**Kick-off: walking humanoid for the gait group**

The gait group has controllers that run only in simulation. It needs a two-legged humanoid robot to walk, carry and fall short with in the lab, before anyone designs a finished product with a head, hands and body panels. We will build 20 a year.

**What it must do**
- Six driven axes in each leg and seven in each arm, as the controllers assume.
- Walk on level indoor floors in steps of 300 mm, one a second, and stand on one bent leg for five seconds.
- Carry 3 kg on each arm while walking, and hold it at 450 mm or more from the shoulder.
- Run for two hours on a charge at a mean draw of 420 W. The lab's chargers and supplies are 48 V.

**Limits**
- Height up to 1.5 m without a head; width up to 600 mm with the arms hanging.
- Mass up to 50 kg, without payload.
- Dry rooms, 10 to 35 °C.

**What it must fit**
- Tool face on each arm: ISO 9409-1-31.5-4-M5.
- The lab hoist holds the robot by one M8 lifting eye above the shoulders.
- A head comes later, so leave it a seat and an electrical connection.

**Safety and service**
- A stop can be given on the robot and by radio. It must not drop the robot from full height, and every drive must be dead within three seconds.
- The arms must not fall when power goes.
- One person changes the battery without taking off a limb.

**Who makes it**

Our own prototype machine shop. No moulds, dies or casting patterns will be made for this robot, and it is assembled by hand at a bench.

## Design

## What one leg has to carry

My mass budget is 39 kg, but the pieces add up to about 45 kg (an estimate until one is weighed). I size for 45 kg plus 6 kg of payload: 51 × 9.81 = 500 N on one foot.

With a 305 mm thigh and a 315 mm shin, I walk with the hip pitch axis 626 mm up. A foot placed from 180 mm behind to 150 mm ahead then needs at most 603 of the leg's 620 mm.

- **Knee:** the thigh leans 22°. 500 N × 305 mm × sin 22° = 57 N m.
- **Hip roll:** the hips are 190 mm apart. 500 N × 95 mm = 48 N m.
- **Ankle pitch:** weight on the toe pad's front end, 129 mm ahead. 500 × 0.129 = 65 N m.
- **Shoulder:** 3 kg at 502 mm is 14.8 N m. The arm itself adds up to 5 × 9.81 × 0.2 = 10 N m (its mass and centre are estimates), 25 N m in all.

## Where the drives go

| Choice | Taken | Turned down, and why |
|---|---|---|
| Leg reducer | One planetary stage, 9:1 (7.6:1 at the ankles) | Strain wave, 100:1: at 570°/s its motor turns at 9,500 rpm instead of 855, and the same rotor feels 123 times heavier at a footfall |
| Arm reducer | Strain wave, 100:1 | Planetary, 9:1: 28 N m needs a 3.3 N m motor, close to the leg's, in a 120 mm body instead of 74 |
| Knee | Drive in the thigh, with crank and link | Drive on the knee: 0.89 kg of motor and bearing moves from 126 to 305 mm from the hip, adding 0.07 kg m² to every swing |
| Ankle | Two drives high on the shin, with rods | One drive an axis: pitch alone needs 65 N m, and one small drive peaks at 36 |
| Hip roll | Drive behind, ball bearing in front | Drive alone: the leg hangs 85 mm ahead of its bearing, a tilting moment of 42 N m |

The hip runs roll, yaw, pitch. The roll drive turns a cradle, the yaw drive stands in it, and a narrow link leads down into the thigh.

## Three drives for twenty axes

| Drive | Across | Motor, rated / peak | Output, rated / peak | In a robot |
|---|---|---|---|---|
| Large: hips, knee | 120 mm | 4 / 12 N m | 34 / 103 N m | 8 |
| Medium: ankles | 88 mm | 1.7 / 5 N m | 12 / 36 N m | 4 |
| Arm: shoulder to elbow | 74 mm | 0.42 / 1.3 N m | 28 / 57 N m | 8 |

Leg outputs are motor torque × ratio × 0.95. The last three axes of each arm are bought hollow actuators of 5 and 3 N m.

The outer-rotor motor surrounds the gears, so a large drive is only 67 mm long from output face to cover. Its ring gear also carries the stator, so it reacts 12 × 9 = 108 N m at peak. Three 4 mm dowels on an 88 mm circle take 820 N each, or 65 MPa in shear, so the screws need only hold the bearing. A crossed roller bearing carries each output. One sensor reads the rotor and another the output.

The arm drives have spring brakes: 0.32 N m × 100 = 32 N m. The bought actuators have them too, of 4 N m at the output, because a 3 kg load can put 3 N m on the wrist, which would sag without them. The brake makes each of these actuators 10 mm longer. The wrist's pitch actuator therefore sits 10 mm outward of the arm's axis, so that its length doesn't reach toward the thigh.

## The knee link and the ankle rods

Crank, link and shin lever form a parallelogram, so knee torque equals drive torque at every angle. I set the lever at 51°. Over 0 to 105° of knee the link then works on an arm of 17 to 32 mm and meets no dead point. The price is force: at full torque on a straight knee it carries 103 / 0.017 = 6 kN. The link's eye has 108 mm² of section, which gives 56 MPa, against a yield of about 500. The crank pin governs: the link pulls 6.5 mm out from the crank, which bends the 10 mm pin to 400 MPa. Its 42CrMo4 must be ordered quenched and tempered, to yield at about 900.

The shin runs in two 20 × 37 × 9 bearings, between the thigh plate and an inner fork.

At the ankle, both rods moving together pitch the foot; moving apart they roll it. Both motors therefore share pitch: 24.5 N m rated, 72 peak. Roll gets half, because the rods stand 26 mm off centre on 52 mm levers. Weight on the edge of the toe pad needs 500 × 0.035 = 17.5 N m of roll, against a peak of 36.

## Making twenty without moulds

| Pieces | Material | Process | What it asks of the shape |
|---|---|---|---|
| Hip, thigh, shin, foot and arm brackets, deck | Aluminium 7075-T6 | Milled | Pockets open to a face, rounded inner corners |
| Side frames, shoulder beam, pelvis web, front plate, neck post | Aluminium 6061-T6 | Milled from plate or block | Edge threads, where there are any, drilled in a jig |
| Drive flanges, casings and housings | Aluminium 6061-T6 | Turned, then milled and drilled | Seats on one axis |
| Drive outputs, planet cages, rotor discs | Aluminium 7075-T6 | Turned, then milled | Holes reached from the two ends |
| Suns, planets | 16MnCr5 | Hobbed, case-hardened | Run-out for the hob beside the sun |
| Ring gears | 42CrMo4 | Turned, broached | Teeth open at both ends |
| Crank pins, heel shafts | 42CrMo4 | Turned | Round throughout |
| Knee shafts, calf rods, forearm spindles | Aluminium 7075-T6 | Turned | Threads in the ends |
| Upper arm tubes, thigh spacers | Aluminium 6061-T6 | Turned, the tubes also milled | Round outside |
| Drive and power boards | FR4 | Parts placed by machine | Flat, with the parts on one face |
| Limb shells, drive covers | PA12 | Sintered from powder | 1.6 mm walls, no draft |
| Tray, straps, back panels, chest bar | Aluminium 5052-H32 | Laser, some bent | One thickness, simple folds |
| Sole pads | Natural rubber | Cut from sheet | Flat |

Bearings, motors, strain wave sets, brakes, rod ends and electronics cases are bought. Whether our shop can hob, broach, harden, laser-cut and sinter is still to be asked; what it can't do must be ordered out.

## Two hours in the chest

Two hours at 420 W is 840 Wh. A 48 V, 18 Ah pack holds 864 Wh and weighs 4.1 kg. Its 13 cells in series need a charger that ends at 54.6 V, which the lab must confirm for its 48 V ones. It sits low between the side frames. The computer is on a tray above it, and power and control gear are on the back.

A stop goes through a two-channel relay. The controller crouches the robot, and two seconds later the contactor cuts every drive.

## One harness from drive to drive

Every drive has two sockets, so power and bus run on from plug to plug. Each leg has two branches and each arm one. Where the wire gets thinner, the plug that it starts from holds a fuse. At the hip the thigh harness is tied to the pelvis, led through a bush in the cradle and tied to the hip link, so each axis bends its own loop. A 170 mm loop passes the knee.

## Bench order and service

Each drive is built on the bench. The shin closes round the ankle cranks, with the drives on its outer faces, the thigh takes the shin, and the finished leg goes up under the deck on dowels. By then the arms have been built outward from the side frames. Joint zeros come last.

To change the pack, unplug it, undo four strap screws through the side windows, lift it over the front plate and draw it out forwards.

## Against the brief

| Target | Verdict |
|---|---|
| 6 + 7 axes | Met: 26 driven axes |
| 300 mm steps, one a second | Reach met at 330 mm; gait to be tested |
| One bent leg, 5 s | Torque met at 57 of 103 N m peak; heating to be tested |
| 3 kg an arm | Holding met at the flange, with 25 of 28 N m at the shoulder and 1.9 of 3 at the wrist, see below; carrying it while walking to be tested |
| 450 mm reach | Met: 502 mm |
| 2 h at 420 W | 864 Wh on paper, only 3% spare, which ageing soon uses up: the pack needs cells of more capacity; to be tested |
| 1.5 m high | Met: 1,318 mm to the top of the eye, legs straight |
| 600 mm wide | Met: about 540 mm over the arm harness |
| 50 kg | About 45 kg by adding up; to be weighed |
| Tool face, hoist eye | Met: ISO face; M8 eye rated 140 kg |
| Seat and connection for a head | Met by a shelf and a capped socket, but the eye stands on that shelf, so a head must bring its own eye |
| Stop within 3 s, without a fall | Button and radio fitted; crouch, then cut-off after 2 s, to be tested. Missed if the controller is dead or the contactor welds, see below |
| Arms hold without power | Met: brakes hold 32 N m against 25 from shoulder to elbow, and 4 N m against 3 at the three bought axes |
| Battery change | Met: four screws and a plug |
| Dry rooms, 10 to 35 °C | Drive heating at 35 °C to be tested |

**Weak spots still open**
- Knee and hip roll exceed their 34 N m rating on one bent leg. Winding sensors limit how long it can stand so; if that is under five seconds, the large drives need a stronger motor.
- The legs have no brakes. The robot must sit or hang before it is switched off. A dead controller, an empty pack or an overloaded ankle would still drop it, so before release it needs a rolling gantry with a line to its eye that catches it, drop-tested upright and toppling to keep the pull within what the eye bears: 140 kg along its shank, less at a slant. The model printed below doesn't have this gantry.
- One contactor cuts all the drives. If its contacts weld, a stop leaves them live, so a second one must be added in series.
- The wrist's 3 N m holds 3 kg only to 3 / 29.4 = 102 mm from its pitch axis. That is just under 40 mm beyond the flange, once the wrist's own weight is counted. The gait group must say how far out its loads lie; any further, and the wrist needs stronger actuators.
- The suns' teeth pass their lasting contact stress of about 1,500 MPa at peak torque: some 1,650 at hips and knees, and 1,500 at the ankles before shock and uneven sharing are counted (an estimate, to be tested). Peak is for rare recovery steps, but unless a count of them shows enough life, the gears must be widened or the peak lowered.
- A hanging wrist clears the thigh by 2 mm, so the arms must swing slightly outward in walking.
- Weight on the toe pad's front outer corner asks one ankle drive for half the pitch torque and all the roll torque: 500 × (0.117 / 2 + 0.033) = 46 N m, against its peak of 36. The controller must keep the load inside that corner.
- The mass is some 6 kg over my own budget.

design.py (build123d, millimetres) builds the pieces and their assembly, and ends with product, the parts list, where each made piece names the folder of its shop programs. Its other words: bodies: what moves as one, the first standing still; joins: how the copies of a body hold; joints: a tree, each at 0 in the pose drawn; flexible: thin and springy; loops: pins that close a linkage; couples: gears, screws, belts and cables; cables: drawn only; order: each copy with the way it comes from, and how far; show: about six seconds of the product at work; yearly: how many are made in a year; spec: the ratings, loads, sizes and flows of such a product; drives: what moves each axis; tools: tool points with their payload; balances: it walks, flies, swims or balances; tolerances: datums, sizes and fits that matter, by piece. Part 1 of 5:

FILE: design.py
"""It faces +x; left is +y."""

import functools
from math import acos, atan2, cos, degrees, hypot, pi, radians, sin, sqrt, tan

from build123d import *


# ---------------------------------------------------------------- skeleton
HIP_Y = 95  # hip centres from the middle
HIP_DROP = 140  # roll axis to pitch axis
THIGH = 305
SHIN = 315
ANKLE_Z = 50  # ankle pitch axis over the sole
ANKLE_DROP = 18  # pitch axis to roll axis
SHOULDER_Y = 215  # a hanging arm passes the hip and the thigh
SHOULDER_RISE = 354  # over the hip roll axis
UPPER_ARM = 220
WRIST = 220  # elbow to wrist pitch axis
WRIST_DROP = 35  # wrist pitch axis to wrist yaw axis
TOOL = 27  # wrist yaw axis to the tool flange

POSE = {"left": dict(hip=-3.5, knee=27, toe=0, shoulder=-50, elbow=66), "right": dict(hip=35, knee=48, toe=0, shoulder=-52, elbow=72)}
STANCE = POSE["left"]
ROLL_Z = ANKLE_Z + SHIN * cos(radians(STANCE["hip"] - STANCE["knee"])) + THIGH * cos(radians(STANCE["hip"])) + HIP_DROP

# ---------------------------------------------------------------- fits and fasteners
SLIP = 0.04  # comes off a pilot or a spigot
FINE = 0.01  # comes off a pilot that centres a gear set, and is the play of a bearing ring that slides
BOND = 0.06  # comes off a bonded seat
TIGHT = 0.04  # goes onto a knurled seat; the knurl is drawn plain
PRESS = 0.03  # the grip of a pin or shaft that also has a head or a shoulder
CUP_FIT = 0.01  # comes off the N6 bore of a needle cup
RACE_FIT, NOSE_FIT = 0.02, 0.01  # comes off the seat of a ball bearing, and of a miniature one
NIP = 0.15  # a retainer lands on its ring of a crossed roller bearing, and stays this far off the piece that it is screwed to
CUP_NIP = 0.03  # the same under a flexspline, whose seat must stay flat: each arm output is faced to suit the width of its own bearing
PIN_PLAY = 0.02  # comes off a pin that runs in a plain bush (f7)
DOWEL_PLAY = 0.03  # the oversize reamer for holes that slip over a pattern of pressed dowels
PLANET_ZONE, REGISTER_ZONE = 0.015, 0.025  # position tolerance of the planet pins' holes, and of the register that centres a ring gear
RING_ZONE, DECK_ZONE, SHIN_ZONE = 0.02, 0.025, 0.035  # position tolerance of dowel holes: round a ring gear, across the deck, along the shin
LEAD_IN = 0.4
LEG_HARNESS, SHIN_HARNESS, HARNESS, END_HARNESS = 6, 5, 4, 3  # two power cores of 2.5, 1.5, 0.8 and 0.25 mm2, and the bus pair, in one jacket
SHIN_FUSE, WRIST_FUSE, SENSOR_FUSE = 15, 3, 1  # amps, where a harness steps down in section
PITCH = {2: 0.4, 2.5: 0.45, 3: 0.5, 4: 0.7, 5: 0.8, 6: 1, 8: 1.25}
CLEAR = {2: 2.4, 2.5: 2.9, 3: 3.4, 4: 4.5, 5: 5.5, 6: 6.6, 8: 9}
HEAD = {2: 3.8, 2.5: 4.5, 3: 5.5, 4: 7, 5: 8.5, 6: 10, 8: 13}  # ISO 4762
HEX_KEY = {2: 1.5, 2.5: 2, 3: 2.5, 4: 3, 5: 4, 6: 5, 8: 6}
CLINCH = {3: (4.2, 6.3, 1.5), 4: (5.4, 7.9, 2)}  # shank, body, height
SUNK = 2.24  # ISO 10642: head over thread diameter

# ---------------------------------------------------------------- drives
SHIFT = 0.4  # profile shift: plus on the sun, minus on planets and ring
PRESSURE_ANGLE = 20
TIP_CUT = 0.1  # of the module, off the sun's tips, which leaves them wide enough to case-harden
PLANETS = (0, 120, 240)
CAGE_LEGS = (60, 180, 300)
OUTPUT_SCREWS = (60, 120, 240, 300)
OUTPUT_DOWELS = (0, 180)
CARRIER_CLOCK = 30  # planets against the output holes
MOUNT_SCREWS = range(30, 360, 60)
TIE_SCREWS = range(0, 360, 60)
TORQUE_DOWELS = (15, 135, 255)  # they pass the reaction of a ring gear or circular spline into the case
CASING_SCREWS = (39, 159, 279)
SCALLOP, SCALLOP_ENDS, SCALLOP_FLOOR = 6.5, (21.5, 46.5), 2  # in a large flange, behind each mounting screw's angle
PILOT_H = 2
END_PLAY = 0.3  # each side of a planet
ROTOR_BEARING = (10, 19, 5)  # 6800
ROTOR_RACE, SLIDING_RACE = ROTOR_BEARING[1] - RACE_FIT, ROTOR_BEARING[1] + FINE
WAVE_WASHER = (15.3, 18.6, 0.25, 1)  # behind each rotor's rear bearing: bore, outside, strip, and its height as fitted, which is 1.6 when free
ROTOR_SEAT, NECK_FILLET = 12, 1.5
PIN_FLOOR, PIN_ROOM = 1, 0.5  # the planet pins are shut in between blind holes
CASING_WALL, CASING_SKIN, CASING_BACK, CASING_RIM, CASING_STEP, ROTOR_ROOM = 3, 1.5, 3.5, 1.2, 2, 1
CASING_POCKETS = (28, 68, 9, 5)  # in the back wall, between the pillars: bore, outside, rib, corner
END_WINDING = 3
AIR_GAP = 0.5
# Over the board, the rotor's multipole ring and the output's two-pole magnet each give their own sensor 57 mT, and the other's 2 mT at most.
ENCODER_RING, RING_GAP = (14, 22, 1.5), 2  # bore, outside, height
ENCODER_HUB, HUB_TOP, SHAFT_END = (8, 14), 7, 4.3  # bore and outside; the hub's top and the shaft's end over the board
RING_BACKING, HUB_SCREW, HUB_SCREW_Z = 0.5, (2, 3), 5.1  # a set screw holds the hub, so that it comes off for service
STEM_D, STEM_HEAD, STEM_THREAD, STEM_GAP = 2.5, (5, 1.8), (2, 4), 2.2  # the magnet, 4 x 1.5, lies in a hexagon head, by which the stem is screwed into the output
GUIDE_WALL, GUIDE_LENGTH = 0.75, 3  # the bush in the rotor shaft's end that centres the stem
LEAD_ANGLE, LEAD_D, LEAD_LANES = 90, 1.6, (-3, -1, 1, 3)  # three phases and the winding thermistor's pair
LEAD_SLOT, GROMMET_H, LINING, DUCT_WALL = 10, 8, 1, 1.2
BOARD_D, BOARD_T, BOARD_PCD = 66, 1.6, 56
BOARD_SCREWS = (60, 180, 300)
BOARD_SPACER, BOARD_STUD = 10, 3
CAPACITOR, CAPACITOR_R, CAPACITOR_RISE = (8, 16), 28, 7.2  # the bridge's two bulk capacitors lie over the board's other parts: diameter, length; the place of their axes
CAPACITOR_ANGLES = ((212, -1), (268, 1))  # where each lies, and the end that its leads are at
CAPACITOR_PINS = ((-1.75, 9.5, 0.6), (1.75, 9.5, 0.6))  # plus, minus
SOCKET, SOCKET_Y, PLUG_END = (20, 30, 18, 7.5), 9.5, 43  # two power and two bus contacts: from and to along the radius, width, height
SOCKET_PINS = ((23, -5.8, 2.5), (23, 0.2, 2.5), (23, 4.8, 0.8), (23, 7.2, 0.8))  # plus, minus, bus high, bus low
MOTOR_SOCKET, MOTOR_PLUG_END = (23.5, 29.5, 21, 5), 34
MOTOR_PINS = ((25.2, 7, 1.5), (25.2, 0, 1.5), (25.2, -7, 1.5), (25, 3.5, 0.6), (27.6, 3.5, 0.6), (25, -3.5, 0.6), (27.6, -3.5, 0.6))  # three phases, thermistor, brake
TIE_FINGER, TIE_AT, TIE = (58, 6, 2), 54, (2.5, 1)  # on an ankle drive's cover: reach, width, thickness; the cable tie's place, width and thickness
TIE_HOLE, TIE_PITCH, TIE_WAIST = 3.4, 9.3, 7  # a pair of holes for a tie, and the tie's inside width when it is drawn tight in them
FUSE = (2.7, 6.1, 2.7)  # in the hood of a plug from which a thinner harness runs on
PACK_HOLE = 5
COVER_D, COVER_WALL, COVER_ROOM = 74, 1.6, 1.8


class LegDrive:
    """An outer-rotor motor round one planetary stage. z = 0 is the mounting face, and the output looks up.
    thinning: the share of the module that comes off each tooth; it leaves 8 minutes of arc at a large output, and 12 at a medium one."""

    def __init__(self, **sizes):
        self.__dict__.update(sizes)
        self.sun_teeth, self.planet_teeth, self.ring_teeth = self.teeth
        self.ratio = 1 + self.ring_teeth / self.sun_teeth
        self.face = self.rise + 1
        self.mount_angles = MOUNT_SCREWS
        self.bearing_back = self.bearing_top - self.bearing[2]
        self.flange_back = self.bearing_back - 1.5
        self.gear_front = self.flange_back - 1
        self.gear_back = self.gear_front - self.gear_width
        self.cage_back = self.gear_back - END_PLAY - self.cage_t
        self.sun_shoulder = self.gear_back - self.hob_room
        self.stem_seat = self.gear_front + END_PLAY + self.nose[2] + 1.5
        self.orbit = self.module * (self.sun_teeth + self.planet_teeth) / 2
        self.stack_front = self.flange_back - self.ring_t - 1 - END_WINDING
        self.stack_back = self.stack_front - self.stack
        self.web_front = self.stack_back - END_WINDING - 1
        self.wall_front = self.web_front - self.web_t - 0.8
        self.back = self.wall_front - CASING_BACK
        self.board = self.back - BOARD_SPACER
        self.shaft_end = self.board + SHAFT_END
        self.end = self.board - BOARD_T - COVER_ROOM - COVER_WALL
        self.bore = self.od - 2 * CASING_WALL
        self.room = self.rotor_od + 2 * ROTOR_ROOM
        self.slim = self.room + 2 * CASING_SKIN
        self.lead_r = self.slim / 2 + LEAD_D / 2 + 0.3
        self.slot_floor = self.stack_front - 2
        self.backlash = round(self.thinning * self.module, 3)
        self.pin_start = self.cage_back + PIN_FLOOR + PIN_ROOM
        self.radial_z = self.flange_back + 2.6


LARGE = LegDrive(
    name="Large", od=120, boss=96, rise=8, mount_pcd=106, mount_screw=4, pilot=24, output_pcd=42, output_screw=6, dowel=5, output_depth=11.5,
    bearing=(50, 80, 13), shoulders=(57, 72), bearing_top=5.5, module=0.7, teeth=(12, 42, 96), thinning=0.03, gear_width=12, hob_room=8, needle=(8, 12, 10), pin_length=22, nose=(6, 13, 5),
    planet_room=31, cage_t=5, cage_pcd=42, cage_screw=(4, 25), ring_od=94, ring_t=3, ring_pcd=88, ring_screw=(3, 16), ring_dowel=(4, 12),
    stator_bore=74, stator_od=100, stack=16, yoke_bore=104, rotor_od=108, web_t=2.5, rotor_hub=20, rated=4, peak=12)
MEDIUM = LegDrive(
    name="Medium", od=88, boss=64, rise=6, mount_pcd=72, mount_screw=3, pilot=12, output_pcd=23, output_screw=3, dowel=4, output_depth=7,
    bearing=(35, 60, 10), shoulders=(41, 52), bearing_top=4, module=0.5, teeth=(15, 42, 99), thinning=0.05, gear_width=8, hob_room=12, needle=(4, 8, 8), pin_length=16, nose=(5, 11, 5),
    planet_room=23, cage_t=3.5, cage_pcd=29, cage_screw=(2.5, 16), ring_od=77, ring_t=3, ring_pcd=71, ring_screw=(3, 6), ring_dowel=(2.5, 8),
    stator_bore=53.5, stator_od=74, stack=13, yoke_bore=77.5, rotor_od=80, web_t=2.5, rotor_hub=17, rated=1.7, peak=5)
PLANET_HOLES = (9, 4, 19.5)  # lighten a large planet: how many, size, circle
LEG_EFFICIENCY = 0.95


class ARM:
    """An inner-rotor motor behind a flat strain wave set, with a brake. z = 0 is the mounting face, and the output looks up."""

    name, od, boss, rise, face, mount_pcd, mount_screw = "Arm", 74, 60, 2.5, 7, 68, 3
    mount_angles, tie_angles = TIE_SCREWS, MOUNT_SCREWS
    hub, pilot, output_pcd, output_screw, dowel, output_depth = 46, 20, 36, 4, 3, 6.5
    bearing, shoulders, bearing_back, clamp_t = (30, 55, 10), (37, 47), -10, 2
    ratio, spline_od, spline_pcd, spline_w, teeth_d, cup_length, cup_boss, cup_pcd, cup_floor, input_d = 100, 70, 62, 6, 51, 14, 30, 22, 3, 8
    cup_front = bearing_back - clamp_t
    spline_back = cup_front - cup_length
    spline_front = spline_back + spline_w
    wall_back = spline_back - 6
    flange_back = wall_back + 2
    tie_seat, tie_length = spline_back - 3, 25
    spline_dowel, dowel_back = (3, 20), spline_back + 1
    stator_od, stator_bore, rotor_bore, stack, winding = 50, 35, 26, 14, 4
    stack_front = wall_back - 1 - winding
    stack_back = stack_front - stack
    plate_front = stack_back - winding - 1
    back = plate_front - 3
    brake_d, brake_h, brake_pcd, brake_screws = 39, 12, 33, (0, 120, 240)
    lead_r, lead_hole, stem_seat = 22, 4, 0
    cup_screws, flat = range(0, 360, 40), 3.5
    plate_pcd, plate_screws, plate_screw, rib, rib_fillet = 56, (0, 120, 240), (3, 8), 6.4, 5
    spacer = 18
    board = back - spacer
    shaft_end = board + SHAFT_END
    end = board - BOARD_T - COVER_ROOM - COVER_WALL
    rated, peak = 28, 57


# ---------------------------------------------------------------- pelvis: z from the roll axis
DECK_Z, DECK_T, DECK_Y, DECK_FRONT, DECK_EAR = 72, 10, 122, 76, 140
HIP_PLATE_X, HIP_PLATE_TOP = -84, 45  # the roll drive's mounting face; half the plate's top edge
HIP_PLATE_SCREWS, HIP_PLATE_DOWELS = (-36, -12, 12, 36), (-24, 24)
CRADLE_BACK = HIP_PLATE_X + LARGE.face
CRADLE_R, CRADLE_LUG, CRADLE_LUG_TOP, CRADLE_LUG_Y = 62, 7, 29, 33
YAW_Z = -25  # the yaw drive's mounting face
TRUNNION_X, TRUNNION_Y, TRUNNION_SCREWS, TRUNNION_DOWELS = (62, 75), 18, ((68.5, -7), (68.5, 7)), ((68.5, -14), (68.5, 14))
EDGE_DOWEL, FRONT_DOWEL = (3, 10), (5, 16)  # they line up the two bearings of each roll axis: diameter, length
TRUNNION_BEARING, TRUNNION_BORE = (20, 32, 7), 10  # 6804
FRONT_PLATE_T, FRONT_PLATE_TOP, FRONT_PLATE_R, FRONT_PLATE_EDGE, FRONT_PLATE_FLOOR = 14, 96, 27, 2, 2
FRONT_PLATE_SCREWS, FRONT_PLATE_DOWELS = (-108, -72, -24, 24, 72, 108), (-90, 90)
WEB_T, WEB_LOW, WEB_SCREWS, WEB_WINDOWS = 6, 18, (-35, 60), ((-76, -48), (18, 54))
WEB_SCREW_SEAT = 7.5
WEB_TIE = (-42, 57)  # both thigh harnesses are tied to the web here
CRADLE_EAR, CRADLE_EAR_R = 70, 7  # both legs share the cradle; a bush in its inner ear leads the thigh harness round the yaw drive
HIP_BEND, HIP_RUN = 21.5, -55  # that harness's two bends under the cradle, and its level between them
LINK_W, LINK_WEB, LINK_FLANGE, LINK_POCKET, LINK_HOLLOW = 56, 20, 9, 9, 45
LINK_TOP = HIP_DROP + YAW_Z - LARGE.face  # over the pitch axis
LINK_TIES, LINK_CHANNEL = (62, 48), 16  # the harness is tied to the inner pocket's floor under the shell's edge, and runs on through a channel

# ---------------------------------------------------------------- thigh: x forward, y up, z outward, from the hip
THIGH_GAP = 27  # each plate from the leg's middle plane
THIGH_FACE = THIGH_GAP + LARGE.rise
FORK_T, FORK_SEAT = 6, (15, 1.5)  # its thickness; diameter and depth of a screw head's seat
KNEE = (0, -THIGH)
KNEE_DRIVE = (22, -124)
PITCH_CLOCK, KNEE_CLOCK = -90, 90  # where each drive's plug points
KNEE_CRANK, KNEE_LEVER_ANGLE, KNEE_EYE, KNEE_PIN, KNEE_LINK_T, KNEE_LINK_W = 32, 51, 10.5, 10, 12, 14
CRANK_PIN_HEAD, CRANK_WASHER = (13, 3), (5.3, 15, 1.2)  # ISO 7093 M5
KNEE_LINK = hypot(KNEE_DRIVE[0], THIGH + KNEE_DRIVE[1])
KNEE_BEARING = (20, 37, 9)  # 6904
KNEE_CAP = (30, 2.5)
THIGH_SPACERS, SPACER_D, SPACER_SCREW = ((-3, -198), (0, -252)), 19.05, 8  # they carry the fork's half of the knee's load in bending
SHELL_POSTS, POST_D = ((-36, -70), (58, -54), (8, -225)), 10
THIGH_POCKETS = (((-6, -62, 7), (26, -60, 7)), ((24, -200, 6), (25, -250, 6), (48, -194, 6)))
FORK_WINDOW, LINK_GROOVE = ((25, -216, 6.5), (15, -278, 7)), (7, 4)
RIB_H, RIB_W, RIB_ENDS, RIB_FLOOR = 14, 4, (-163, -266), 3  # the channel that takes the knee link's pull, from the knee drive down
THIGH_CABLE_HOLES, THIGH_BUSH = ((44, -57), (-22, -68)), 8
SHELL_WALL, SEAM = 1.6, 0.15
VENTS, VENT = (*range(-32, -4, 8), *range(-148, -96, 8)), (3, 38, 66)  # in the front and rear walls, beside each drive: width, from and to
# Three outlines, point for point: the rim, the crown over the two drives, and the inner cheek.
THIGH_RIM = [(0, 65), (-33, 56), (-56, 33), (-65, 0), (-60, -48), (-52, -98), (-41, -148), (-26, -195), (-22, -235), (-31, -275), (-37, -308), (-24, -334), (4, -341),
             (29, -324), (43, -290), (60, -255), (78, -212), (90, -160), (87, -105), (79, -52), (68, -2), (57, 33), (33, 56)]
THIGH_CROWN = [(0, 65), (-33, 56), (-56, 33), (-65, 0), (-58, -48), (-50, -98), (-39, -146), (-30, -166), (-21, -181), (-11, -194), (1, -204), (14, -210), (28, -209),
               (42, -203), (55, -193), (67, -180), (78, -163), (86, -139), (84, -100), (75, -50), (66, -2), (56, 33), (33, 56)]
THIGH_CHEEK = [(0, 40), (-20, 35), (-35, 20), (-41, 0), (-45, -48), (-42, -98), (-33, -148), (-23, -195), (-20, -235), (-28, -275), (-34, -308), (-22, -331), (4, -338),
               (27, -322), (39, -290), (50, -255), (60, -212), (68, -160), (69, -105), (65, -52), (48, -2), (35, 20), (20, 35)]
# Rows of each shell: height, share of the way from the rim to the crown or cheek, inset
OUTER_ROWS = [(0, 0, 0), (13, 0, 0), (26, 0.005, 0), (37, 0.04, 0), (46, 0.15, 0), (54, 0.32, 0), (62, 0.52, 0), (70, 0.72, 0.2), (78, 0.88, 1), (85, 0.97, 3), (90.5, 1, 7.5), (94, 1, 15), (96, 1, 23)]
INNER_ROWS = [(0, 0, 0), (7, 0.02, 0), (14, 0.1, 0), (21, 0.26, 0), (27, 0.5, 0), (32, 0.76, 0), (35.5, 0.96, 1), (38, 1, 5), (39.5, 1, 12)]
KNEE_OPENING = (-262, -277)  # the shells end here between their cheeks: back, front
CABLE_EYE = (-23, -222, 14, 235)  # place and heading
TIE_LUG, TIE_LUG_SIZE = (192, -45, -130, 6), (7, 5, 4)  # beside the rear seam: heading and place; length, width, height

# ---------------------------------------------------------------- shin, from the knee
SHIN_HALF, SHIN_FOOT_HALF, SHIN_TAPER_FROM, SHIN_EDGE = 26, 17, -150, 3  # widths
SHIN_HEAD_R, SHIN_FOOT_R = 26, 18
ANKLE_DRIVE = (14, -95)
SHIN_NECK = ((-12.2, -39, 6), (-15.5, -52.2, -7))  # the shoulder and the hollow that takes a crank's nut at the top of its swing
SHIN_WAIST = (-15.5, -139.5, -9)  # the hollow under the ankle drives, which takes that nut at the bottom, and where the straight back begins
ANKLE_DRIVE_CLOCK = 120
CRANK_ROOM, CRANK_ROOF, CRANK_FLOOR = 21.5, -41, -151  # the cranks and rod ends swing in it at full pitch and roll together: half width, top, bottom
SHIN_BOLTS, SHIN_DOWELS, SHIN_BOLT_SEAT = ((-11, -29), (24, -19), (38, -138), (3, -277)), ((-18, -19), (14, -141)), 12
SHIN_DOWEL, SHIN_DOWEL_DEPTH = 5, 8.5
SHIN_POCKET_TOP, SHIN_POCKETS = -147, ((-270, 18.1), (-240, 19.6), (-210, 21.1), (-182, 22.4))  # lower end and depth
FORK_GAP, FORK_FROM = 10.5, -286
ANKLE_CRANK, CRANK_ARM, CRANK_HUB, CRANK_GAP = 52, 5.5, 34, 0.5
BALL_D, BALL_W, ROD_EYE, ROD_EYE_W, ROD_END_LENGTH, ROD_D = 14, 14, 20, 6, 36, 9.525
BALL_WASHER, BALL_SCREW_HOLE = (6.05, 12, 1.2), 6.1  # DIN 988 support washer between ball and crank; the close hole for their screw
ROD_TOP_Z = CRANK_GAP + CRANK_ARM + BALL_WASHER[2] + BALL_W / 2
ROD_HEEL_Z = 26
ROD_RELIEF = (-21.2, 2)  # the rods lean outward past the shin's rear edge: from where, how deep
ROD_LENGTH = sqrt(ANKLE_DRIVE[0] ** 2 + (SHIN + ANKLE_DRIVE[1]) ** 2 + (ROD_HEEL_Z - ROD_TOP_Z) ** 2)
ROD_INSET, LOCK_NUT = 24, 3  # eye centre to the rod's end; ISO 4035 M6
KNEE_LOOP = {"left": 13, "right": 18}  # how far the harness swells outward at each knee's angle
HUB_RING, BREATHER = (17, 24, 1.5), (4, 8)
STRIKE_SENSOR, STRIKE_SENSOR_Y = (16, 14, 5), -254  # ends the thin lead down the shin's back

# ---------------------------------------------------------------- foot, from the floor under the ankle
HEEL_X, TOE_X, HEEL_W, TOE_W = -74, 131, 66, 80  # widths
PAD_T, SOLE_TOP, SOLE_EDGE, KEEL_Z, KEEL_W = 10, 22, 6, 15, 15
CROSS_WELL = 17  # half the recess under the ankle cross
HEEL_PAD, TOE_PAD = (-72, -26), (62, 129)
SOLE_POCKETS = ((-62, -26, 25), (62, 90, 28), (93, 120, 30))  # from, to, outer side
KEEL_ENDS, KEEL_SCREWS = (-62, 118), (-52, -22, 32, 58)
ANKLE_PIN, YOKE_GAP, HEEL_SHAFT = 8, 12.2, 10
BUSH_LENGTH, BUSH_FLANGE, BUSH_WALL, BUSH_FLOAT = 9.5, 15, 1, 0.05  # the cross's four flanged bushes take the thrust of both axes
CROSS_HALF, CROSS_SIDE = YOKE_GAP - BUSH_FLOAT - BUSH_WALL, FORK_GAP - BUSH_FLOAT - BUSH_WALL
PITCH_PIN, ROLL_PIN, ROLL_PIN_X, KEEPER = 32, 50, -27, (2.5, 14)  # the pins' lengths; the spring pin behind the roll pin
KEEPER_X = ROLL_PIN_X - KEEPER[0] / 2 - 0.25

# ---------------------------------------------------------------- torso: z from the roll axis
FRAME_X, FRAME_T, FRAME_TOP = (-52, 74), 6, 403
SHOULDER_X = 2
BEAM_Z, BEAM_T = 393, 8
BEAM_RIB, BEAM_WINDOW = (5, 13), (-42, 44)  # a rib under each rail carries the lifting eye's load: width, depth
FRAME_SCREWS, BEAM_SCREWS = (-36, 11, 58), (-36, 11, 52)
FRAME_WINDOWS = ((90, 146), (154, 214), (236, 308))
PANEL_T, PANEL_SCREWS = 3.04, (100, 246, 378)
PANEL_X = FRAME_X[0] - PANEL_T
# The pack is changed from the front: undo the four strap screws through the side windows, lift it over the front plate, and draw it out.
BATTERY, BATTERY_X, BATTERY_WELL = (108, 196, 130), 12, 2
POD, POD_Y, POD_TOP, PACK_PLUG = (20, 28, 36), -50, 60, 30  # the pack's socket stands out of its front, and looks up; the plug's length
FOAM, FOAM_GAP, FOAM_Y = 20, 3.4, 82  # pads of 5 mm foam, squeezed by a third under the straps
STRAP_T, STRAP_W, STRAP_FOOT, STRAP_X, BEND_R = 1.52, 24, 21, (-16, 40), 2
STRAP_SCREW_Y = BATTERY[1] / 2 + 15
TRAY_Z, TRAY_T, TRAY_L, TRAY_LIP, TRAY_SCREWS, TRAY_SCREW_Z = 236, 1.52, 112, 22, (-24, 46), 223
TRAY_X = 11
# Bought cases: length, width, height, screw spacing along and across
COMPUTER, IMU = (104, 120, 52, 80, 132), (36, 26, 16, 24, 36)
CONTROLLER, CONVERTER, RADIO, CONTACTOR, STOP_BOX = (76, 100, 46, 56, 112), (84, 90, 44, 64, 102), (44, 60, 56, 28, 72), (44, 44, 38, 28, 56), (54, 56, 46, 36, 68)
SAFETY_RELAY, DUMP_RESISTOR = (22.5, 62, 46, 12, 72), (16, 50, 15, 8, 60)
CUT_OUT = (8, 20, 4)  # on the dump resistor
COMPUTER_Y, IMU_Y, EAR_T = -22, 78, 2
RACK_GAP, RACK_Y, RACK_Z, RACK_POSTS = 42, 74, (68, 386), [(z, y) for z in (110, 246, 375) for y in (-66, 66)]
RACK_X = PANEL_X - RACK_GAP - PANEL_T
CONTROLLER_Z, STOP_Z, CONVERTER_Z, RADIO_Z, CONTACTOR_Z = 338, 262, 174, 98, 280
RELAY_AT, DUMP_Z = (258, 50.5), 112
FAN, FAN_PITCH, FAN_Y, FAN_Z = (40, 10), 32, 90, 280
POWER_BOARD, POWER_BOARD_Z, POWER_BOARD_RISE = (96, 204), 182, 8
POWER_BOARD_SCREWS = [(x, y) for x in (-43, 43) for y in (-97, 0, 97)]
# Sockets on the power board: place and the way the mouth looks
POWER_SOCKETS = {f"{name} {side}": (x, s * (POWER_BOARD[1] / 2 - SOCKET[1]), s * 90) for side, s in (("left", 1), ("right", -1)) for name, x in (("hip", -26), ("thigh", 0), ("arm", 26))}
POWER_STUDS = ((30, -22), (30, 40), (8, 22))  # behind the contactor, return, ahead of the contactor
POWER_LAMP, BUS_HEADER, FAN_PADS = (13, -96), (-5, -52), ((43, 78), (43, -78))
SERVICE_HEADER, DUMP_HEADER = (-18, 50), (-41, -30)
CHEST_BAR_Z, CHEST_BAR_H, KEY_Y, KEY_SLANT, KEY = 307, 34, -60, 22, (21, 22, 54)
NECK_FOOT = 56  # the neck fitting is one post with a lifting eye and a capped socket
NECK_X, NECK_W, NECK_BASE, NECK_SHELF, NECK_TOP, NECK_EYE_X = (-50, 8), 24, 6, 70, 94, -9
NECK_SCREWS = [(x, y) for x in (-42, 0) for y in (-21, 21)]
BEAM_CABLE_HOLES, BEAM_BUSH = [(57, 46), (57, -46)], 12

# ---------------------------------------------------------------- arm
BRACKET_T, BRACKET_R, RING_T, RING_R = 7, 23, 6, 38
GUSSET_T, GUSSET_BACK, GUSSET_RISE, GUSSET_FILLET = 3, -12, 52, 6.5  # of the shoulder bracket
YOKE_T, YOKE_FOOT = 9, 10
ROLL_REACH = SHOULDER_Y - DECK_Y - ARM.face  # pitch output to roll axis
ROLL_FACE = 38  # the roll drive's mounting face, ahead of the shoulder
TWIST_DROP = 49  # shoulder to the twist drive's output
TWIST_RISE = UPPER_ARM - TWIST_DROP - ARM.face  # elbow to its mounting face
ELBOW_FACE = 39  # the elbow drive's mounting face, inward of the arm's axis
COLLAR_PLAY = 0.12  # comes off the milled collar that the upper arm's tube slides over
TUBE_D, TUBE_BORE, TUBE_END, TUBE_SCREW_Z = 78, 75.4, 73, 77  # the upper arm's tube round the twist drive; heights from the elbow
COLLAR_BORE, COLLAR_T, COLLAR_H = 67, 4, 8
RAIL_W, CHEEK_T, CHEEK_FILLET, UPPER_SHELL_SCREWS = 36, 3, 9.6, (48, 61)
FOREARM_FOOT, FOOT_T, FOREARM_CABLE_Z, FOREARM_SCREW_Z = 53, 8, -46, -58
FOREARM_NECK, HAUNCH = 26, 7
TWIST_UNIT, TWIST_UNIT_PCD, SPINDLE_PCD = (46, 60, 3), 34, 31  # bought actuator with its brake: diameter, case, output
SPINDLE_TOP = FOREARM_FOOT + FOOT_T + TWIST_UNIT[1] + TWIST_UNIT[2]
SPINDLE_D, SPINDLE_FLANGE, SPINDLE_END, FORK_PCD = 22, (38, 4), 196, 15
WRIST_UNIT, WRIST_CASE_PCD, WRIST_OUTPUT_PCD, WRIST_T = (33, 54, 2), 22, 16, 4
WRIST_BORE = END_HARNESS + 1
WRIST_SHIFT = 10  # the pitch actuator sits this far outward, clear of the thigh
WRIST_HALF = (WRIST_UNIT[1] + WRIST_UNIT[2]) / 2
DIAGONALS = (45, 135, 225, 315)
TOOL_FLANGE = (40, 31.5, 20, 6)  # ISO 9409-1-31.5-4-M5: diameter, bolt circle, pilot, thickness
# Rows of the arm shells: height from the elbow, back, front, outer side, inner side, fullness.
UPPER_ARM_ROWS = [(14, -35, 6, -30, 38.8, 3.2), (31, -35, 13.5, -30, 38.8, 3.2), (46, -35.5, 20, -30, 38.8, 3), (58, -37, 25.5, -35, 38.8, 2.5), (68.7, -39, 35, -39, 38.8, 2.1)]
FOREARM_ROWS = [(-194, -15, 15, -15, 15, 2), (-170, -19, 19, -19, 19, 2), (-146, -24, 23, -23, 24, 2), (-122, -28, 26, -26, 31, 2.1), (-98, -31, 27, -27, 43, 2.4),
                (-74, -32, 26.5, -27.5, 54, 2.9), (-50, -33, 26, -28, 57.5, 3.3), (-26, -34, 26, -29, 57.5, 3.3)]
ARM_SHELL_WALL = 1.6


# ================================================================ features
UP = (Align.CENTER, Align.CENTER, Align.MIN)
DOWN = (Align.CENTER, Align.CENTER, Align.MAX)
FLIP = Rot(180, 0, 0)
FORWARD = Location(Plane((0, 0, 0), x_dir=(0, 1, 0), z_dir=(1, 0, 0)))  # x across, y up, looking forward
BACKWARD = Location(Plane((0, 0, 0), x_dir=(0, 0, 1), z_dir=(-1, 0, 0)))  # x up, y across, looking back
SIDEWAYS = Rot(90, 0, 0)  # x forward, y up, looking right


def polar(r, angle, about=(0, 0)):
    return about[0] + r * cos(radians(angle)), about[1] + r * sin(radians(angle))


def circle_of(pcd, angles, about=(0, 0), turn=0):
    return [polar(pcd / 2, angle + turn, about) for angle in angles]


def lathe_section(*corners):
    """Half a turned section from (diameter, z) corners; a third number chamfers that corner."""
    points = []
    for k, (d, z, *edge) in enumerate(corners):
        here = Vector(d / 2, z)
        beside = [Vector(c[0] / 2, c[1]) for c in (corners[k - 1], corners[(k + 1) % len(corners)])]
        points += [here + (p - here).normalized() * edge[0] for p in beside] if edge else [here]
    return Face(Wire.make_polygon([(p.X, 0, p.Y) for p in points]))


def tube_section(bore, outside, z0, z1, edge=0):
    broken = (edge,) if edge else ()
    inner = broken if bore else ()
    return lathe_section((bore, z0, *inner), (outside, z0, *broken), (outside, z1, *broken), (bore, z1, *inner))


def outline(*corners, z=0):
    """A flat face through (x, y) corners; a third number rounds that corner."""
    runs = []
    for k, (x, y, *radius) in enumerate(corners):
        here = Vector(x, y, z)
        a, b = [(Vector(c[0], c[1], z) - here).normalized() for c in (corners[k - 1], corners[(k + 1) % len(corners)])]
        if not radius:
            runs.append([here])
            continue
        half = acos(a.dot(b)) / 2
        reach = radius[0] / tan(half)
        runs.append([here + a * reach, here + (a + b).normalized() * radius[0] * (1 / sin(half) - 1), here + b * reach])
    return closed(runs)


def rounded_box(x0, x1, y0, y1, r, z=0):
    return outline((x0, y0, r), (x1, y0, r), (x1, y1, r), (x0, y1, r), z=z)


def belt(*circles, z=0):
    """A flat face inside a band laid anticlockwise round circles (x, y, r); a negative r is a hollow."""
    normals = []
    for (x0, y0, r0), (x1, y1, r1) in zip(circles, circles[1:] + circles[:1]):
        normals.append(degrees(atan2(y1 - y0, x1 - x0) - acos((r0 - r1) / hypot(x1 - x0, y1 - y0))))
    runs = []
    for k, (x, y, r) in enumerate(circles):
        start = normals[k - 1]
        sweep = (normals[k] - start) % 360 if r > 0 else -((start - normals[k]) % 360)
        runs.append([Vector(*polar(r, start + sweep * f, (x, y)), z) for f in ((0, 0.5, 1) if r else (0,))])
    return closed(runs)


def closed(runs):
    """Arcs (three points) and corners (one), joined by straight lines."""
    edges = []
    for run, after in zip(runs, runs[1:] + runs[:1]):
        if len(run) == 3:
            edges.append(Edge.make_three_point_arc(*run))
        if (run[-1] - after[0]).length > 1e-6:
            edges.append(Edge.make_line(run[-1], after[0]))
    return Face(Wire(edges))


def raise_from(face, height, mode=Mode.ADD):
    extrude(face, amount=abs(height), dir=(0, 0, 1 if height > 0 else -1), mode=mode)


def sink(on, spots, *steps):
    """Cuts a hole of (diameter, depth) steps at each spot, down from the plane 'on'."""
    tool = lathe_section((0, 0), *steps, (0, steps[-1][1]))
    cutter = Solid.revolve(tool, 360, Axis.Z)
    add([on * Pos(x, y) * cutter for x, y in spots], mode=Mode.SUBTRACT)


def top(z):
    return Pos(0, 0, z)


def under(z):
    """A face that looks down; spots on it keep their x and change the sign of y."""
    return Pos(0, 0, z) * FLIP


def flipped(spots):
    return [(x, -y) for x, y in spots]


def drilled(on, spots, d, depth):
    sink(on, spots, (d, 0), (d, -depth))


def seat(on, spots, d, depth):
    """A reamed or bored hole with its lead-in."""
    sink(on, spots, (d + 2 * LEAD_IN, 0), (d, -LEAD_IN), (d, -depth))


def tapped(on, spots, m, depth):
    """A blind thread, with its core drilled two pitches further."""
    core = round(m - PITCH[m], 2)
    sink(on, spots, (m, 0), (m, -depth), (core, -depth), (core, -depth - 2 * PITCH[m]))


def counterbored(on, spots, m, depth, sunk=None):
    sunk = sunk or m + 0.2
    sink(on, spots, (HEAD[m] + 0.5, 0), (HEAD[m] + 0.5, -sunk), (CLEAR[m], -sunk), (CLEAR[m], -depth))


def countersunk(on, spots, m, depth, hole=None):
    hole = hole or CLEAR[m]
    sink(on, spots, (SUNK * m, 0), (hole, (hole - SUNK * m) / 2), (hole, -depth))


def radial(angle, r, z):
    """A face that looks outward from the z axis."""
    return Rot(0, 0, angle) * Pos(r, 0, z) * Rot(0, 90, 0)


CENTRE = [(0, 0)]


def drive_mount(on, drive, thickness, turn=0, lead_in=True):
    """The bore and screw holes that take a drive."""
    drilled(on, CENTRE, drive.boss, thickness)
    if lead_in:
        seat(on * under(-thickness), CENTRE, drive.boss, 1)
    counterbored(on, circle_of(drive.mount_pcd, drive.mount_angles, turn=turn), drive.mount_screw, thickness)


def output_mount(on, drive, thickness, sunk=None):
    """The pilot, dowel and screw holes of a piece on a drive's output; 'on' is the face that lies against it."""
    seat(on, CENTRE, drive.pilot, PILOT_H + 0.5)
    drilled(on, circle_of(drive.output_pcd, OUTPUT_DOWELS), drive.dowel, drive.dowel + 1)
    spots = circle_of(drive.output_pcd, OUTPUT_SCREWS)
    if sunk:
        counterbored(on * under(-thickness), spots, drive.output_screw, thickness, sunk)
    else:
        drilled(on, spots, CLEAR[drive.output_screw], thickness)


def flats_between(pcd, angles, edge, z0, z1):
    """Cuts a rim back between its holes, leaving 'edge' beyond their centres."""
    angles = sorted(angles)
    for a, b in zip(angles, [*angles[1:], angles[0] + 360]):
        if b - a > 30:
            with Locations(Rot(0, 0, (a + b) / 2) * Pos(pcd / 2 * cos(radians(b - a) / 2) + edge, 0, z0)):
                Box(10, 0.6 * pcd, z1 - z0, align=(Align.MIN, Align.CENTER, Align.MIN), mode=Mode.SUBTRACT)


def tie_holes(on, depth):
    """For a harness that runs along x."""
    drilled(on, [(0, TIE_PITCH / 2), (0, -TIE_PITCH / 2)], TIE_HOLE, depth)


def gear_corners(module, teeth, shift, root, tip, thinner, steps):
    """Points along both involute flanks of each tooth, as lists from root to tip and back."""
    alpha = radians(PRESSURE_ANGLE)
    base = module * teeth / 2 * cos(alpha)
    half = (pi / 2 + 2 * shift * tan(alpha) - thinner / module) / teeth + tan(alpha) - alpha
    start = max(root, base)
    radii = [start + (tip - start) * k / steps for k in range(steps + 1)]
    flank = [(r, degrees(half - tan(acos(base / r)) + acos(base / r))) for r in radii]
    foot = [[(root, flank[0][1])]] if root < base else []
    runs = []
    for k in range(teeth):
        for way, side in ((-1, foot + [flank]), (1, [flank[::-1]] + foot)):
            runs += [[Vector(*polar(r, 360 * k / teeth + way * a)) for r, a in run] for run in side]
    return runs


def gear_outline(d, teeth, shift, cut=0):
    r = d.module * teeth / 2
    return closed(gear_corners(d.module, teeth, shift, r - d.module * (1.25 - shift), r + d.module * (1 + shift - cut), d.backlash, 2))


def ring_gear_runs(d, steps):
    """The room between the internal teeth, which is the broach's outline."""
    r = d.module * d.ring_teeth / 2
    return gear_corners(d.module, d.ring_teeth, -SHIFT, r - d.module * (1 + SHIFT), r + d.module * (1.25 - SHIFT), -d.backlash, steps)


# ================================================================ standard parts
def make_cap_screw(m, length):
    with BuildPart() as screw:
        revolve(lathe_section((0, -length), (m, -length, m / 8), (m, 0), (HEAD[m], 0), (HEAD[m], m, m / 10), (0, m)), Axis.Z)
        with BuildSketch(Plane.XY.offset(m)):
            RegularPolygon(HEX_KEY[m] / 2, 6, major_radius=False)
        extrude(amount=-0.55 * m, mode=Mode.SUBTRACT)
    return screw.part


def make_sunk_screw(m, length):
    with BuildPart() as screw:
        revolve(lathe_section((0, -length), (m, -length, m / 8), (m, (1 - SUNK) * m / 2), (SUNK * m, 0), (0, 0)), Axis.Z)
        with BuildSketch():
            RegularPolygon(m / 3, 6, major_radius=False)
        extrude(amount=-0.45 * m, mode=Mode.SUBTRACT)
    return screw.part


def make_button_screw(m, length):
    with BuildPart() as screw:
        revolve(lathe_section((0, -length), (m, -length, m / 8), (m, 0), (1.85 * m, 0), (1.85 * m, 0.1 * m), (1.6 * m, 0.3 * m), (0.9 * m, 0.55 * m), (0, 0.55 * m)), Axis.Z)
        with BuildSketch(Plane.XY.offset(0.55 * m)):
            RegularPolygon(m / 3, 6, major_radius=False)
        extrude(amount=-0.35 * m, mode=Mode.SUBTRACT)
    return screw.part


def make_set_screw(m, length):
    with BuildPart() as screw:
        revolve(lathe_section((0, -length), (m, -length, m / 8), (m, 0), (0, 0)), Axis.Z)
        with BuildSketch():
            RegularPolygon(0.225 * m, 6, major_radius=False)
        extrude(amount=-0.6 * m, mode=Mode.SUBTRACT)
    return screw.part


def make_sleeve(bore, outside, length):
    """Dowels, spacers, shims, bushes, needle cups and ring magnets."""
    with BuildPart() as sleeve:
        revolve(tube_section(bore, outside, 0, length, 0 if bore else outside / 10), Axis.Z)
    return sleeve.part


def make_ankle_bush():
    """Its flange lies on z = 0."""
    bore, outside, end = ANKLE_PIN + SLIP, ANKLE_PIN + 2 * BUSH_WALL, BUSH_WALL - BUSH_LENGTH
    with BuildPart() as bush:
        revolve(lathe_section((bore, end), (outside, end, 0.3), (outside, 0), (BUSH_FLANGE, 0), (BUSH_FLANGE, BUSH_WALL), (bore, BUSH_WALL, 0.5)), Axis.Z)
    return bush.part


def make_cable_bush(hole, length):
    """Its flange lies on z = 0."""
    bore = hole - 1.6
    with BuildPart() as bush:
        revolve(lathe_section((bore, -length), (hole, -length), (hole, 0), (hole + 2.5, 0), (hole + 2.5, 1, 0.3), (bore, 1, 0.5)), Axis.Z)
    return bush.part


def make_wave_washer():
    """Three waves, as fitted."""
    bore, outside, strip, height = WAVE_WASHER
    rims = [Edge.make_spline([Vector(*polar(d / 2, angle), (height - strip) / 2 * (1 + cos(radians(3 * angle)))) for angle in range(0, 360, 15)], periodic=True) for d in (bore, outside)]
    with BuildPart() as washer:
        add(Solid.extrude(Face.make_surface_from_curves(*rims), (0, 0, strip)))
    return washer.part


def make_bearing_ring(bore, outside, width, inner):
    split = bore + 0.32 * (outside - bore)
    with BuildPart() as ring:
        revolve(lathe_section((bore, 0, 0.2), (split, 0), (split, width), (bore, width, 0.2)) if inner else lathe_section((split + 0.4, 0), (outside, 0, 0.3), (outside, width, 0.3), (split + 0.4, width)), Axis.Z)
    return ring.part


def roller_circle(bearing):
    return bearing[0] + 0.47 * (bearing[1] - bearing[0])


def make_roller_ring(bore, outside, width, inner):
    """A crossed roller bearing: the rollers are a ridge on the inner ring, which runs in the outer ring's vee."""
    p, h, c = roller_circle((bore, outside)), 0.27 * width, width / 2
    with BuildPart() as ring:
        if inner:
            revolve(lathe_section((bore, 0, 0.5), (p - 0.5, 0), (p - 0.5, c - h), (p, c - h), (p + 2 * h, c), (p, c + h), (p - 0.5, c + h), (p - 0.5, width), (bore, width, 0.5)), Axis.Z)
        else:
            revolve(lathe_section((p + 0.5, 0), (outside, 0, 0.5), (outside, width, 0.5), (p + 0.5, width), (p + 0.5, c + h), (p + 0.5 + 2 * h, c), (p + 0.5, c - h)), Axis.Z)
    return ring.part


# ================================================================ leg drives
def ring_screw_seat(d):
    return d.flange_back - d.ring_t + d.ring_screw[1]


def drive_flange(d):
    """The front of the drive: it holds the output bearing, and is bolted to the link."""
    lip, race, (dowel, length) = d.shoulders[1], d.bearing[1] + FINE, d.ring_dowel
    with BuildPart() as flange:
        revolve(lathe_section((lip, d.rise, LEAD_IN), (d.boss - SLIP, d.rise, LEAD_IN), (d.boss - SLIP, 0), (d.od, 0), (d.od, -CASING_RIM), (d.bore - SLIP, -CASING_RIM),
                              (d.bore - SLIP, d.flange_back, LEAD_IN), (race, d.flange_back, LEAD_IN), (race, d.bearing_top), (lip, d.bearing_top)), Axis.Z)
        drilled(top(0), circle_of(d.mount_pcd, MOUNT_SCREWS), d.mount_screw, -d.flange_back)
        start = d.rise if d.ring_pcd < d.boss else 0
        counterbored(top(start), circle_of(d.ring_pcd, TIE_SCREWS), d.ring_screw[0], start - d.flange_back, start - ring_screw_seat(d))
        drilled(under(d.flange_back), flipped(circle_of(d.ring_pcd, TORQUE_DOWELS)), dowel, length - d.ring_t + 1)
        if d is LARGE:
            for angle in MOUNT_SCREWS:
                raise_from(belt(*[(*polar(d.bore / 2 - 1.5, angle + end), SCALLOP) for end in SCALLOP_ENDS], z=d.flange_back), -d.flange_back - SCALLOP_FLOOR, Mode.SUBTRACT)
        for angle in CASING_SCREWS:
            tapped(radial(angle, d.bore / 2, d.radial_z), CENTRE, 3, 5.5)
    return flange.part


def stem_thread(d):
    tapped(under(d.stem_seat), CENTRE, STEM_THREAD[0], STEM_THREAD[1] + 1)

def drive_output(d):
    """Output flange and front half of the planet carrier."""
    back, journal, nose, hub = d.gear_front + END_PLAY, d.bearing[0] - FINE, d.nose, d.shoulders[0]
    with BuildPart() as output:
        revolve(lathe_section((0, d.face + PILOT_H), (d.pilot - SLIP, d.face + PILOT_H, LEAD_IN), (d.pilot - SLIP, d.face), (hub, d.face, LEAD_IN), (hub, d.bearing_top), (journal, d.bearing_top),
                              (journal, back, LEAD_IN), (nose[1] - NOSE_FIT, back, 0.3), (nose[1] - NOSE_FIT, back + nose[2] + 0.5), (nose[1] - 2, back + nose[2] + 0.5), (nose[1] - 2, d.stem_seat),
                              (0, d.stem_seat)), Axis.Z)
        stem_thread(d)
        if d is LARGE:
            drilled(top(d.face + PILOT_H), CENTRE, d.pilot - 4, d.face + PILOT_H - d.stem_seat - 7.5)
        tapped(top(d.face), circle_of(d.output_pcd, OUTPUT_SCREWS), d.output_screw, d.output_depth)
        drilled(top(d.face), circle_of(d.output_pcd, OUTPUT_DOWELS), d.dowel, d.dowel + 1)
        drilled(under(back), flipped(circle_of(2 * d.orbit, PLANETS, turn=CARRIER_CLOCK)), d.needle[0], d.pin_start + d.pin_length + PIN_ROOM - back)
        tapped(under(back), flipped(circle_of(d.cage_pcd, CAGE_LEGS, turn=CARRIER_CLOCK)), d.cage_screw[0], d.cage_back + d.cage_screw[1] - back + 1)
    return output.part


def planet_cage(d):
    """Rear half of the carrier; its three legs clamp the output bearing's inner ring."""
    floor, front, hole, outside = d.gear_back - END_PLAY, d.gear_front + END_PLAY - NIP, round(1.25 * d.orbit), d.shoulders[0]
    pins = circle_of(2 * d.orbit, PLANETS, turn=CARRIER_CLOCK)
    with BuildPart() as cage:
        revolve(lathe_section((hole, d.cage_back), (outside, d.cage_back, LEAD_IN), (outside, d.bearing_back), (d.bearing[0], d.bearing_back, 0.3), (d.bearing[0], front), (hole, front)), Axis.Z)
        drilled(top(d.bearing_back), pins, d.planet_room, d.bearing_back - floor)
        drilled(top(d.bearing_back), CENTRE, round(1.6 * d.orbit), d.bearing_back - floor)
        drilled(top(floor), pins, d.needle[0] + FINE, d.cage_t - PIN_FLOOR)
        drilled(top(front), circle_of(d.cage_pcd, CAGE_LEGS, turn=CARRIER_CLOCK), CLEAR[d.cage_screw[0]], front - d.cage_back)
    return cage.part


def planet(d):
    count, hole, pcd = PLANET_HOLES
    with BuildPart() as gear:
        raise_from(gear_outline(d, d.planet_teeth, -SHIFT), d.gear_width)
        seat(top(d.gear_width), CENTRE, d.needle[1] - CUP_FIT, d.gear_width)
        if d is LARGE:
            drilled(top(d.gear_width), circle_of(pcd, range(20, 360, 360 // count)), hole, d.gear_width)
    return gear.part


def guide_seat(d):
    """The corners of a rotor shaft's rear end: the encoder ring's spigot, and the seat of the stem's guide."""
    guide = STEM_D + 2 * GUIDE_WALL
    return (ENCODER_HUB[0] - SLIP, d.shaft_end, 0.3), (guide, d.shaft_end), (guide, d.shaft_end + GUIDE_LENGTH)


def sun_shaft(d):
    """The rotor's shaft, with the sun cut on it and a knurl for the rotor disc; the output's encoder stem passes through it. Its nose slides into the output's bearing, up to a shoulder."""
    bore, neck, back = STEM_D + 0.5, round(d.module * (d.sun_teeth - 2.5 + 2 * SHIFT) - 0.1, 1), d.gear_back - END_PLAY
    nose, nose_back, shoulder, spigot = d.nose[0] - FINE, d.gear_front + END_PLAY + 0.5, d.sun_shoulder, d.board + HUB_TOP
    nose_end = nose_back + d.nose[2]
    with BuildPart() as shaft:
        revolve(lathe_section((bore, nose_end), (nose, nose_end, 0.3), (nose, nose_back), (neck, nose_back), (neck, shoulder), (ROTOR_SEAT + TIGHT, shoulder, 0.3), (ROTOR_SEAT + TIGHT, d.wall_front),
                              (ROTOR_BEARING[0], d.wall_front), (ROTOR_BEARING[0], spigot, 0.3), (ENCODER_HUB[0] - SLIP, spigot), *guide_seat(d), (bore, d.shaft_end + GUIDE_LENGTH)), Axis.Z)
        fillet(shaft.edges().filter_by_position(Axis.Z, shoulder - 0.01, shoulder + 0.01).filter_by(GeomType.CIRCLE).sort_by(SortBy.RADIUS)[0], NECK_FILLET)
        raise_from(top(back) * gear_outline(d, d.sun_teeth, SHIFT, TIP_CUT), d.gear_front - back)
        drilled(top(nose_end), CENTRE, bore, nose_end - d.shaft_end)
    return shaft.part


def ring_gear(d):
    """The fixed ring: its spigot clamps the output bearing's outer ring, three dowels take its torque, and its barrel carries the stator."""
    front, back, mouth = d.flange_back - NIP, d.flange_back - d.ring_t, d.shoulders[1]
    tips, barrel = d.module * (d.ring_teeth - 2 - 2 * SHIFT), d.stator_bore - 2.4
    with BuildPart() as ring:
        revolve(lathe_section((mouth, d.bearing_back), (d.bearing[1], d.bearing_back, LEAD_IN), (d.bearing[1], front), (d.ring_od, front), (d.ring_od, back),
                              (d.stator_bore + 2, back), (d.stator_bore + 2, d.stack_front), (d.stator_bore - BOND, d.stack_front), (d.stator_bore - BOND, d.stack_back, LEAD_IN),
                              (barrel, d.stack_back), (barrel, d.gear_back), (tips - 0.02, d.gear_back), (tips - 0.02, d.gear_front), (mouth, d.gear_front)), Axis.Z)
        raise_from(top(d.gear_back) * closed(ring_gear_runs(d, 2)), d.gear_width, Mode.SUBTRACT)
        flats_between(d.ring_pcd, [*TIE_SCREWS, *TORQUE_DOWELS], 3.1, back, front)
        drilled(top(front), circle_of(d.ring_pcd, TORQUE_DOWELS), d.ring_dowel[0] + DOWEL_PLAY, d.ring_t)
        drilled(top(front), circle_of(d.ring_pcd, TIE_SCREWS), d.ring_screw[0], d.ring_t)
    return ring.part


def rotor_disc(d):
    shoulder, back = d.sun_shoulder, d.web_front - d.web_t
    with BuildPart() as disc:
        revolve(lathe_section((ROTOR_SEAT - 1.5, shoulder + 1), (d.rotor_hub, shoulder + 1, LEAD_IN), (d.rotor_hub, d.web_front), (d.yoke_bore - BOND, d.web_front, 0.3), (d.yoke_bore - BOND, d.web_front - 1.5),
                              (d.rotor_od, d.web_front - 1.5), (d.rotor_od, back), (ROTOR_SEAT, back, LEAD_IN), (ROTOR_SEAT, shoulder), (ROTOR_SEAT - 1.5, shoulder)), Axis.Z)
        drilled(top(d.web_front), circle_of(round(0.62 * d.rotor_od), TIE_SCREWS), round(0.24 * d.rotor_od), d.web_t)
    return disc.part


def lead_lane(d, start, end, half, z):
    """A flat face along the radius that the motor leads take."""
    return Rot(0, 0, LEAD_ANGLE) * outline((start, -half), (end, -half), (end, half), (start, half), z=z)


def drive_casing(d):
    """The motor leads leave ahead of the rotor through a slot that is open to the rim, so that the casing goes on past them. A pocket in its back clears the board's capacitors."""
    race, floor, band = SLIDING_RACE, d.wall_front - ROTOR_BEARING[2] - WAVE_WASHER[3], d.radial_z - 4
    taper, (hub, rim, rib, corner) = (d.od - d.slim) / 2, CASING_POCKETS
    flare = [(d.room, band - taper + 0.6), (d.bore, band - 0.9)] if d.room < d.bore else []
    with BuildPart() as casing:
        revolve(lathe_section((d.bore, -CASING_RIM, LEAD_IN), (d.od, -CASING_RIM), (d.od, band), (d.slim, band - taper), (d.slim, d.back + CASING_STEP, 0.8), (COVER_D, d.back + CASING_STEP),
                              (COVER_D, d.back), (ROTOR_BEARING[1] + 4, d.back), (ROTOR_BEARING[1] + 4, floor - 1), (WAVE_WASHER[0], floor - 1), (WAVE_WASHER[0], floor), (race, floor), (race, d.wall_front, 0.3),
                              (d.room, d.wall_front), *flare), Axis.Z)
        with BuildSketch(Plane.XY.offset(d.back)) as pockets:
            Circle(rim / 2)
            Circle(hub / 2, mode=Mode.SUBTRACT)
            with PolarLocations(rim / 2, len(BOARD_SCREWS), BOARD_SCREWS[0]):
                Rectangle(rim, rib, mode=Mode.SUBTRACT)
            fillet(pockets.edges().filter_by(GeomType.LINE).vertices(), corner)
        extrude(amount=CASING_STEP, mode=Mode.SUBTRACT)
        drilled(top(d.wall_front), circle_of(BOARD_PCD, BOARD_SCREWS), 3, CASING_BACK)
        raise_from(lead_lane(d, d.room / 2 - 2, d.od / 2 + 2, LEAD_SLOT / 2, d.slot_floor), -d.slot_floor, Mode.SUBTRACT)
        for angle in CASING_SCREWS:
            countersunk(radial(angle, d.od / 2, d.radial_z), CENTRE, 3, CASING_WALL + 0.5)
    return casing.part


def make_lead_grommet():
    """Lines the casing's slot, and holds the leads off the rotor's rim. x is along the radius, and it stands on the slot's floor."""
    with BuildPart() as grommet:
        Box(CASING_SKIN, LEAD_SLOT, GROMMET_H, align=UP)
        with Locations((0, 0, 4)):
            Box(CASING_SKIN, LEAD_SLOT - 2 * LINING, 4, align=UP, mode=Mode.SUBTRACT)
    return grommet.part


def make_grommet_cap():
    """Shuts the rest of an ankle drive's slot; the cover's duct keeps it in."""
    with BuildPart() as cap:
        Box(CASING_SKIN, LEAD_SLOT, -CASING_RIM - MEDIUM.slot_floor - GROMMET_H, align=UP)
    return cap.part


def leg_stator(d):
    """Lamination stack with eighteen coil groups."""
    front, back = d.stack_front + END_WINDING, d.stack_back - END_WINDING
    inner, outer = d.stator_bore + 5, d.stator_od - 3
    with BuildPart() as stator:
        revolve(lathe_section((inner, front, 1), (outer, front, 1), (outer, back, 1), (inner, back, 1)), Axis.Z)
        with PolarLocations(d.stator_od / 2, 18):
            Box(d.stator_od - d.stator_bore, 1, -4 * back, mode=Mode.SUBTRACT)
        revolve(tube_section(d.stator_bore, d.stator_od, d.stack_back, d.stack_front), Axis.Z)
    return stator.part


def leg_rotor(d):
    """Steel yoke with the magnets inside it."""
    magnets, front, back = d.stator_od + 2 * AIR_GAP, d.stack_front + 1, d.web_front - 1.5
    with BuildPart() as rotor:
        revolve(lathe_section((d.yoke_bore, front), (d.rotor_od, front), (d.rotor_od, back), (d.yoke_bore, back), (d.yoke_bore, d.stack_back), (magnets, d.stack_back),
                              (magnets, d.stack_front), (d.yoke_bore, d.stack_front)), Axis.Z)
    return rotor.part


def encoder_stem(d):
    """The output's magnet, brought back to the board on a stem."""
    (m, length), (flats, height), face = STEM_THREAD, STEM_HEAD, d.board + STEM_GAP
    with BuildPart() as stem:
        revolve(lathe_section((0, d.stem_seat + length), (m, d.stem_seat + length, m / 8), (m, d.stem_seat), (STEM_D - SLIP, d.stem_seat), (STEM_D - SLIP, face), (0, face)), Axis.Z)
        with BuildSketch(Plane.XY.offset(face)):
            RegularPolygon(flats / 2, 6, major_radius=False)
        extrude(amount=height)
    return stem.part


def make_stem_guide():
    return make_sleeve(STEM_D, STEM_D + 2 * GUIDE_WALL, GUIDE_LENGTH)


def make_encoder_ring():
    """The rotor's magnet ring on its hub; z = 0 is the board's top, and the set screw lies along x."""
    (bore, outside, height), (hub_bore, hub) = ENCODER_RING, ENCODER_HUB
    back = RING_GAP + height
    with BuildPart() as ring:
        revolve(lathe_section((bore, RING_GAP), (outside, RING_GAP), (outside, back + RING_BACKING), (hub, back + RING_BACKING), (hub, HUB_TOP), (hub_bore, HUB_TOP, 0.3), (hub_bore, back), (bore, back)), Axis.Z)
        drilled(radial(0, hub / 2, HUB_SCREW_Z), CENTRE, HUB_SCREW[0], hub / 2)
    return ring.part


def lead_duct(d, wall):
    """The duct over a leg drive's motor leads, down the casing's side and across its back; without a wall, the room in it."""
    out, low, high = d.lead_r + LEAD_D / 2 + 0.4 + wall, d.board + 0.7 - wall, d.flange_back - 0.4 + wall
    side = outline((COVER_D / 2 - 3, low), (out, low, 7 + wall), (out, high), (COVER_D / 2 - 3, high))
    return Rot(0, 0, LEAD_ANGLE) * Pos(0, LEAD_SLOT / 2 - 0.8 + wall) * Solid.extrude(SIDEWAYS * side, (0, 1.6 - LEAD_SLOT - 2 * wall, 0))
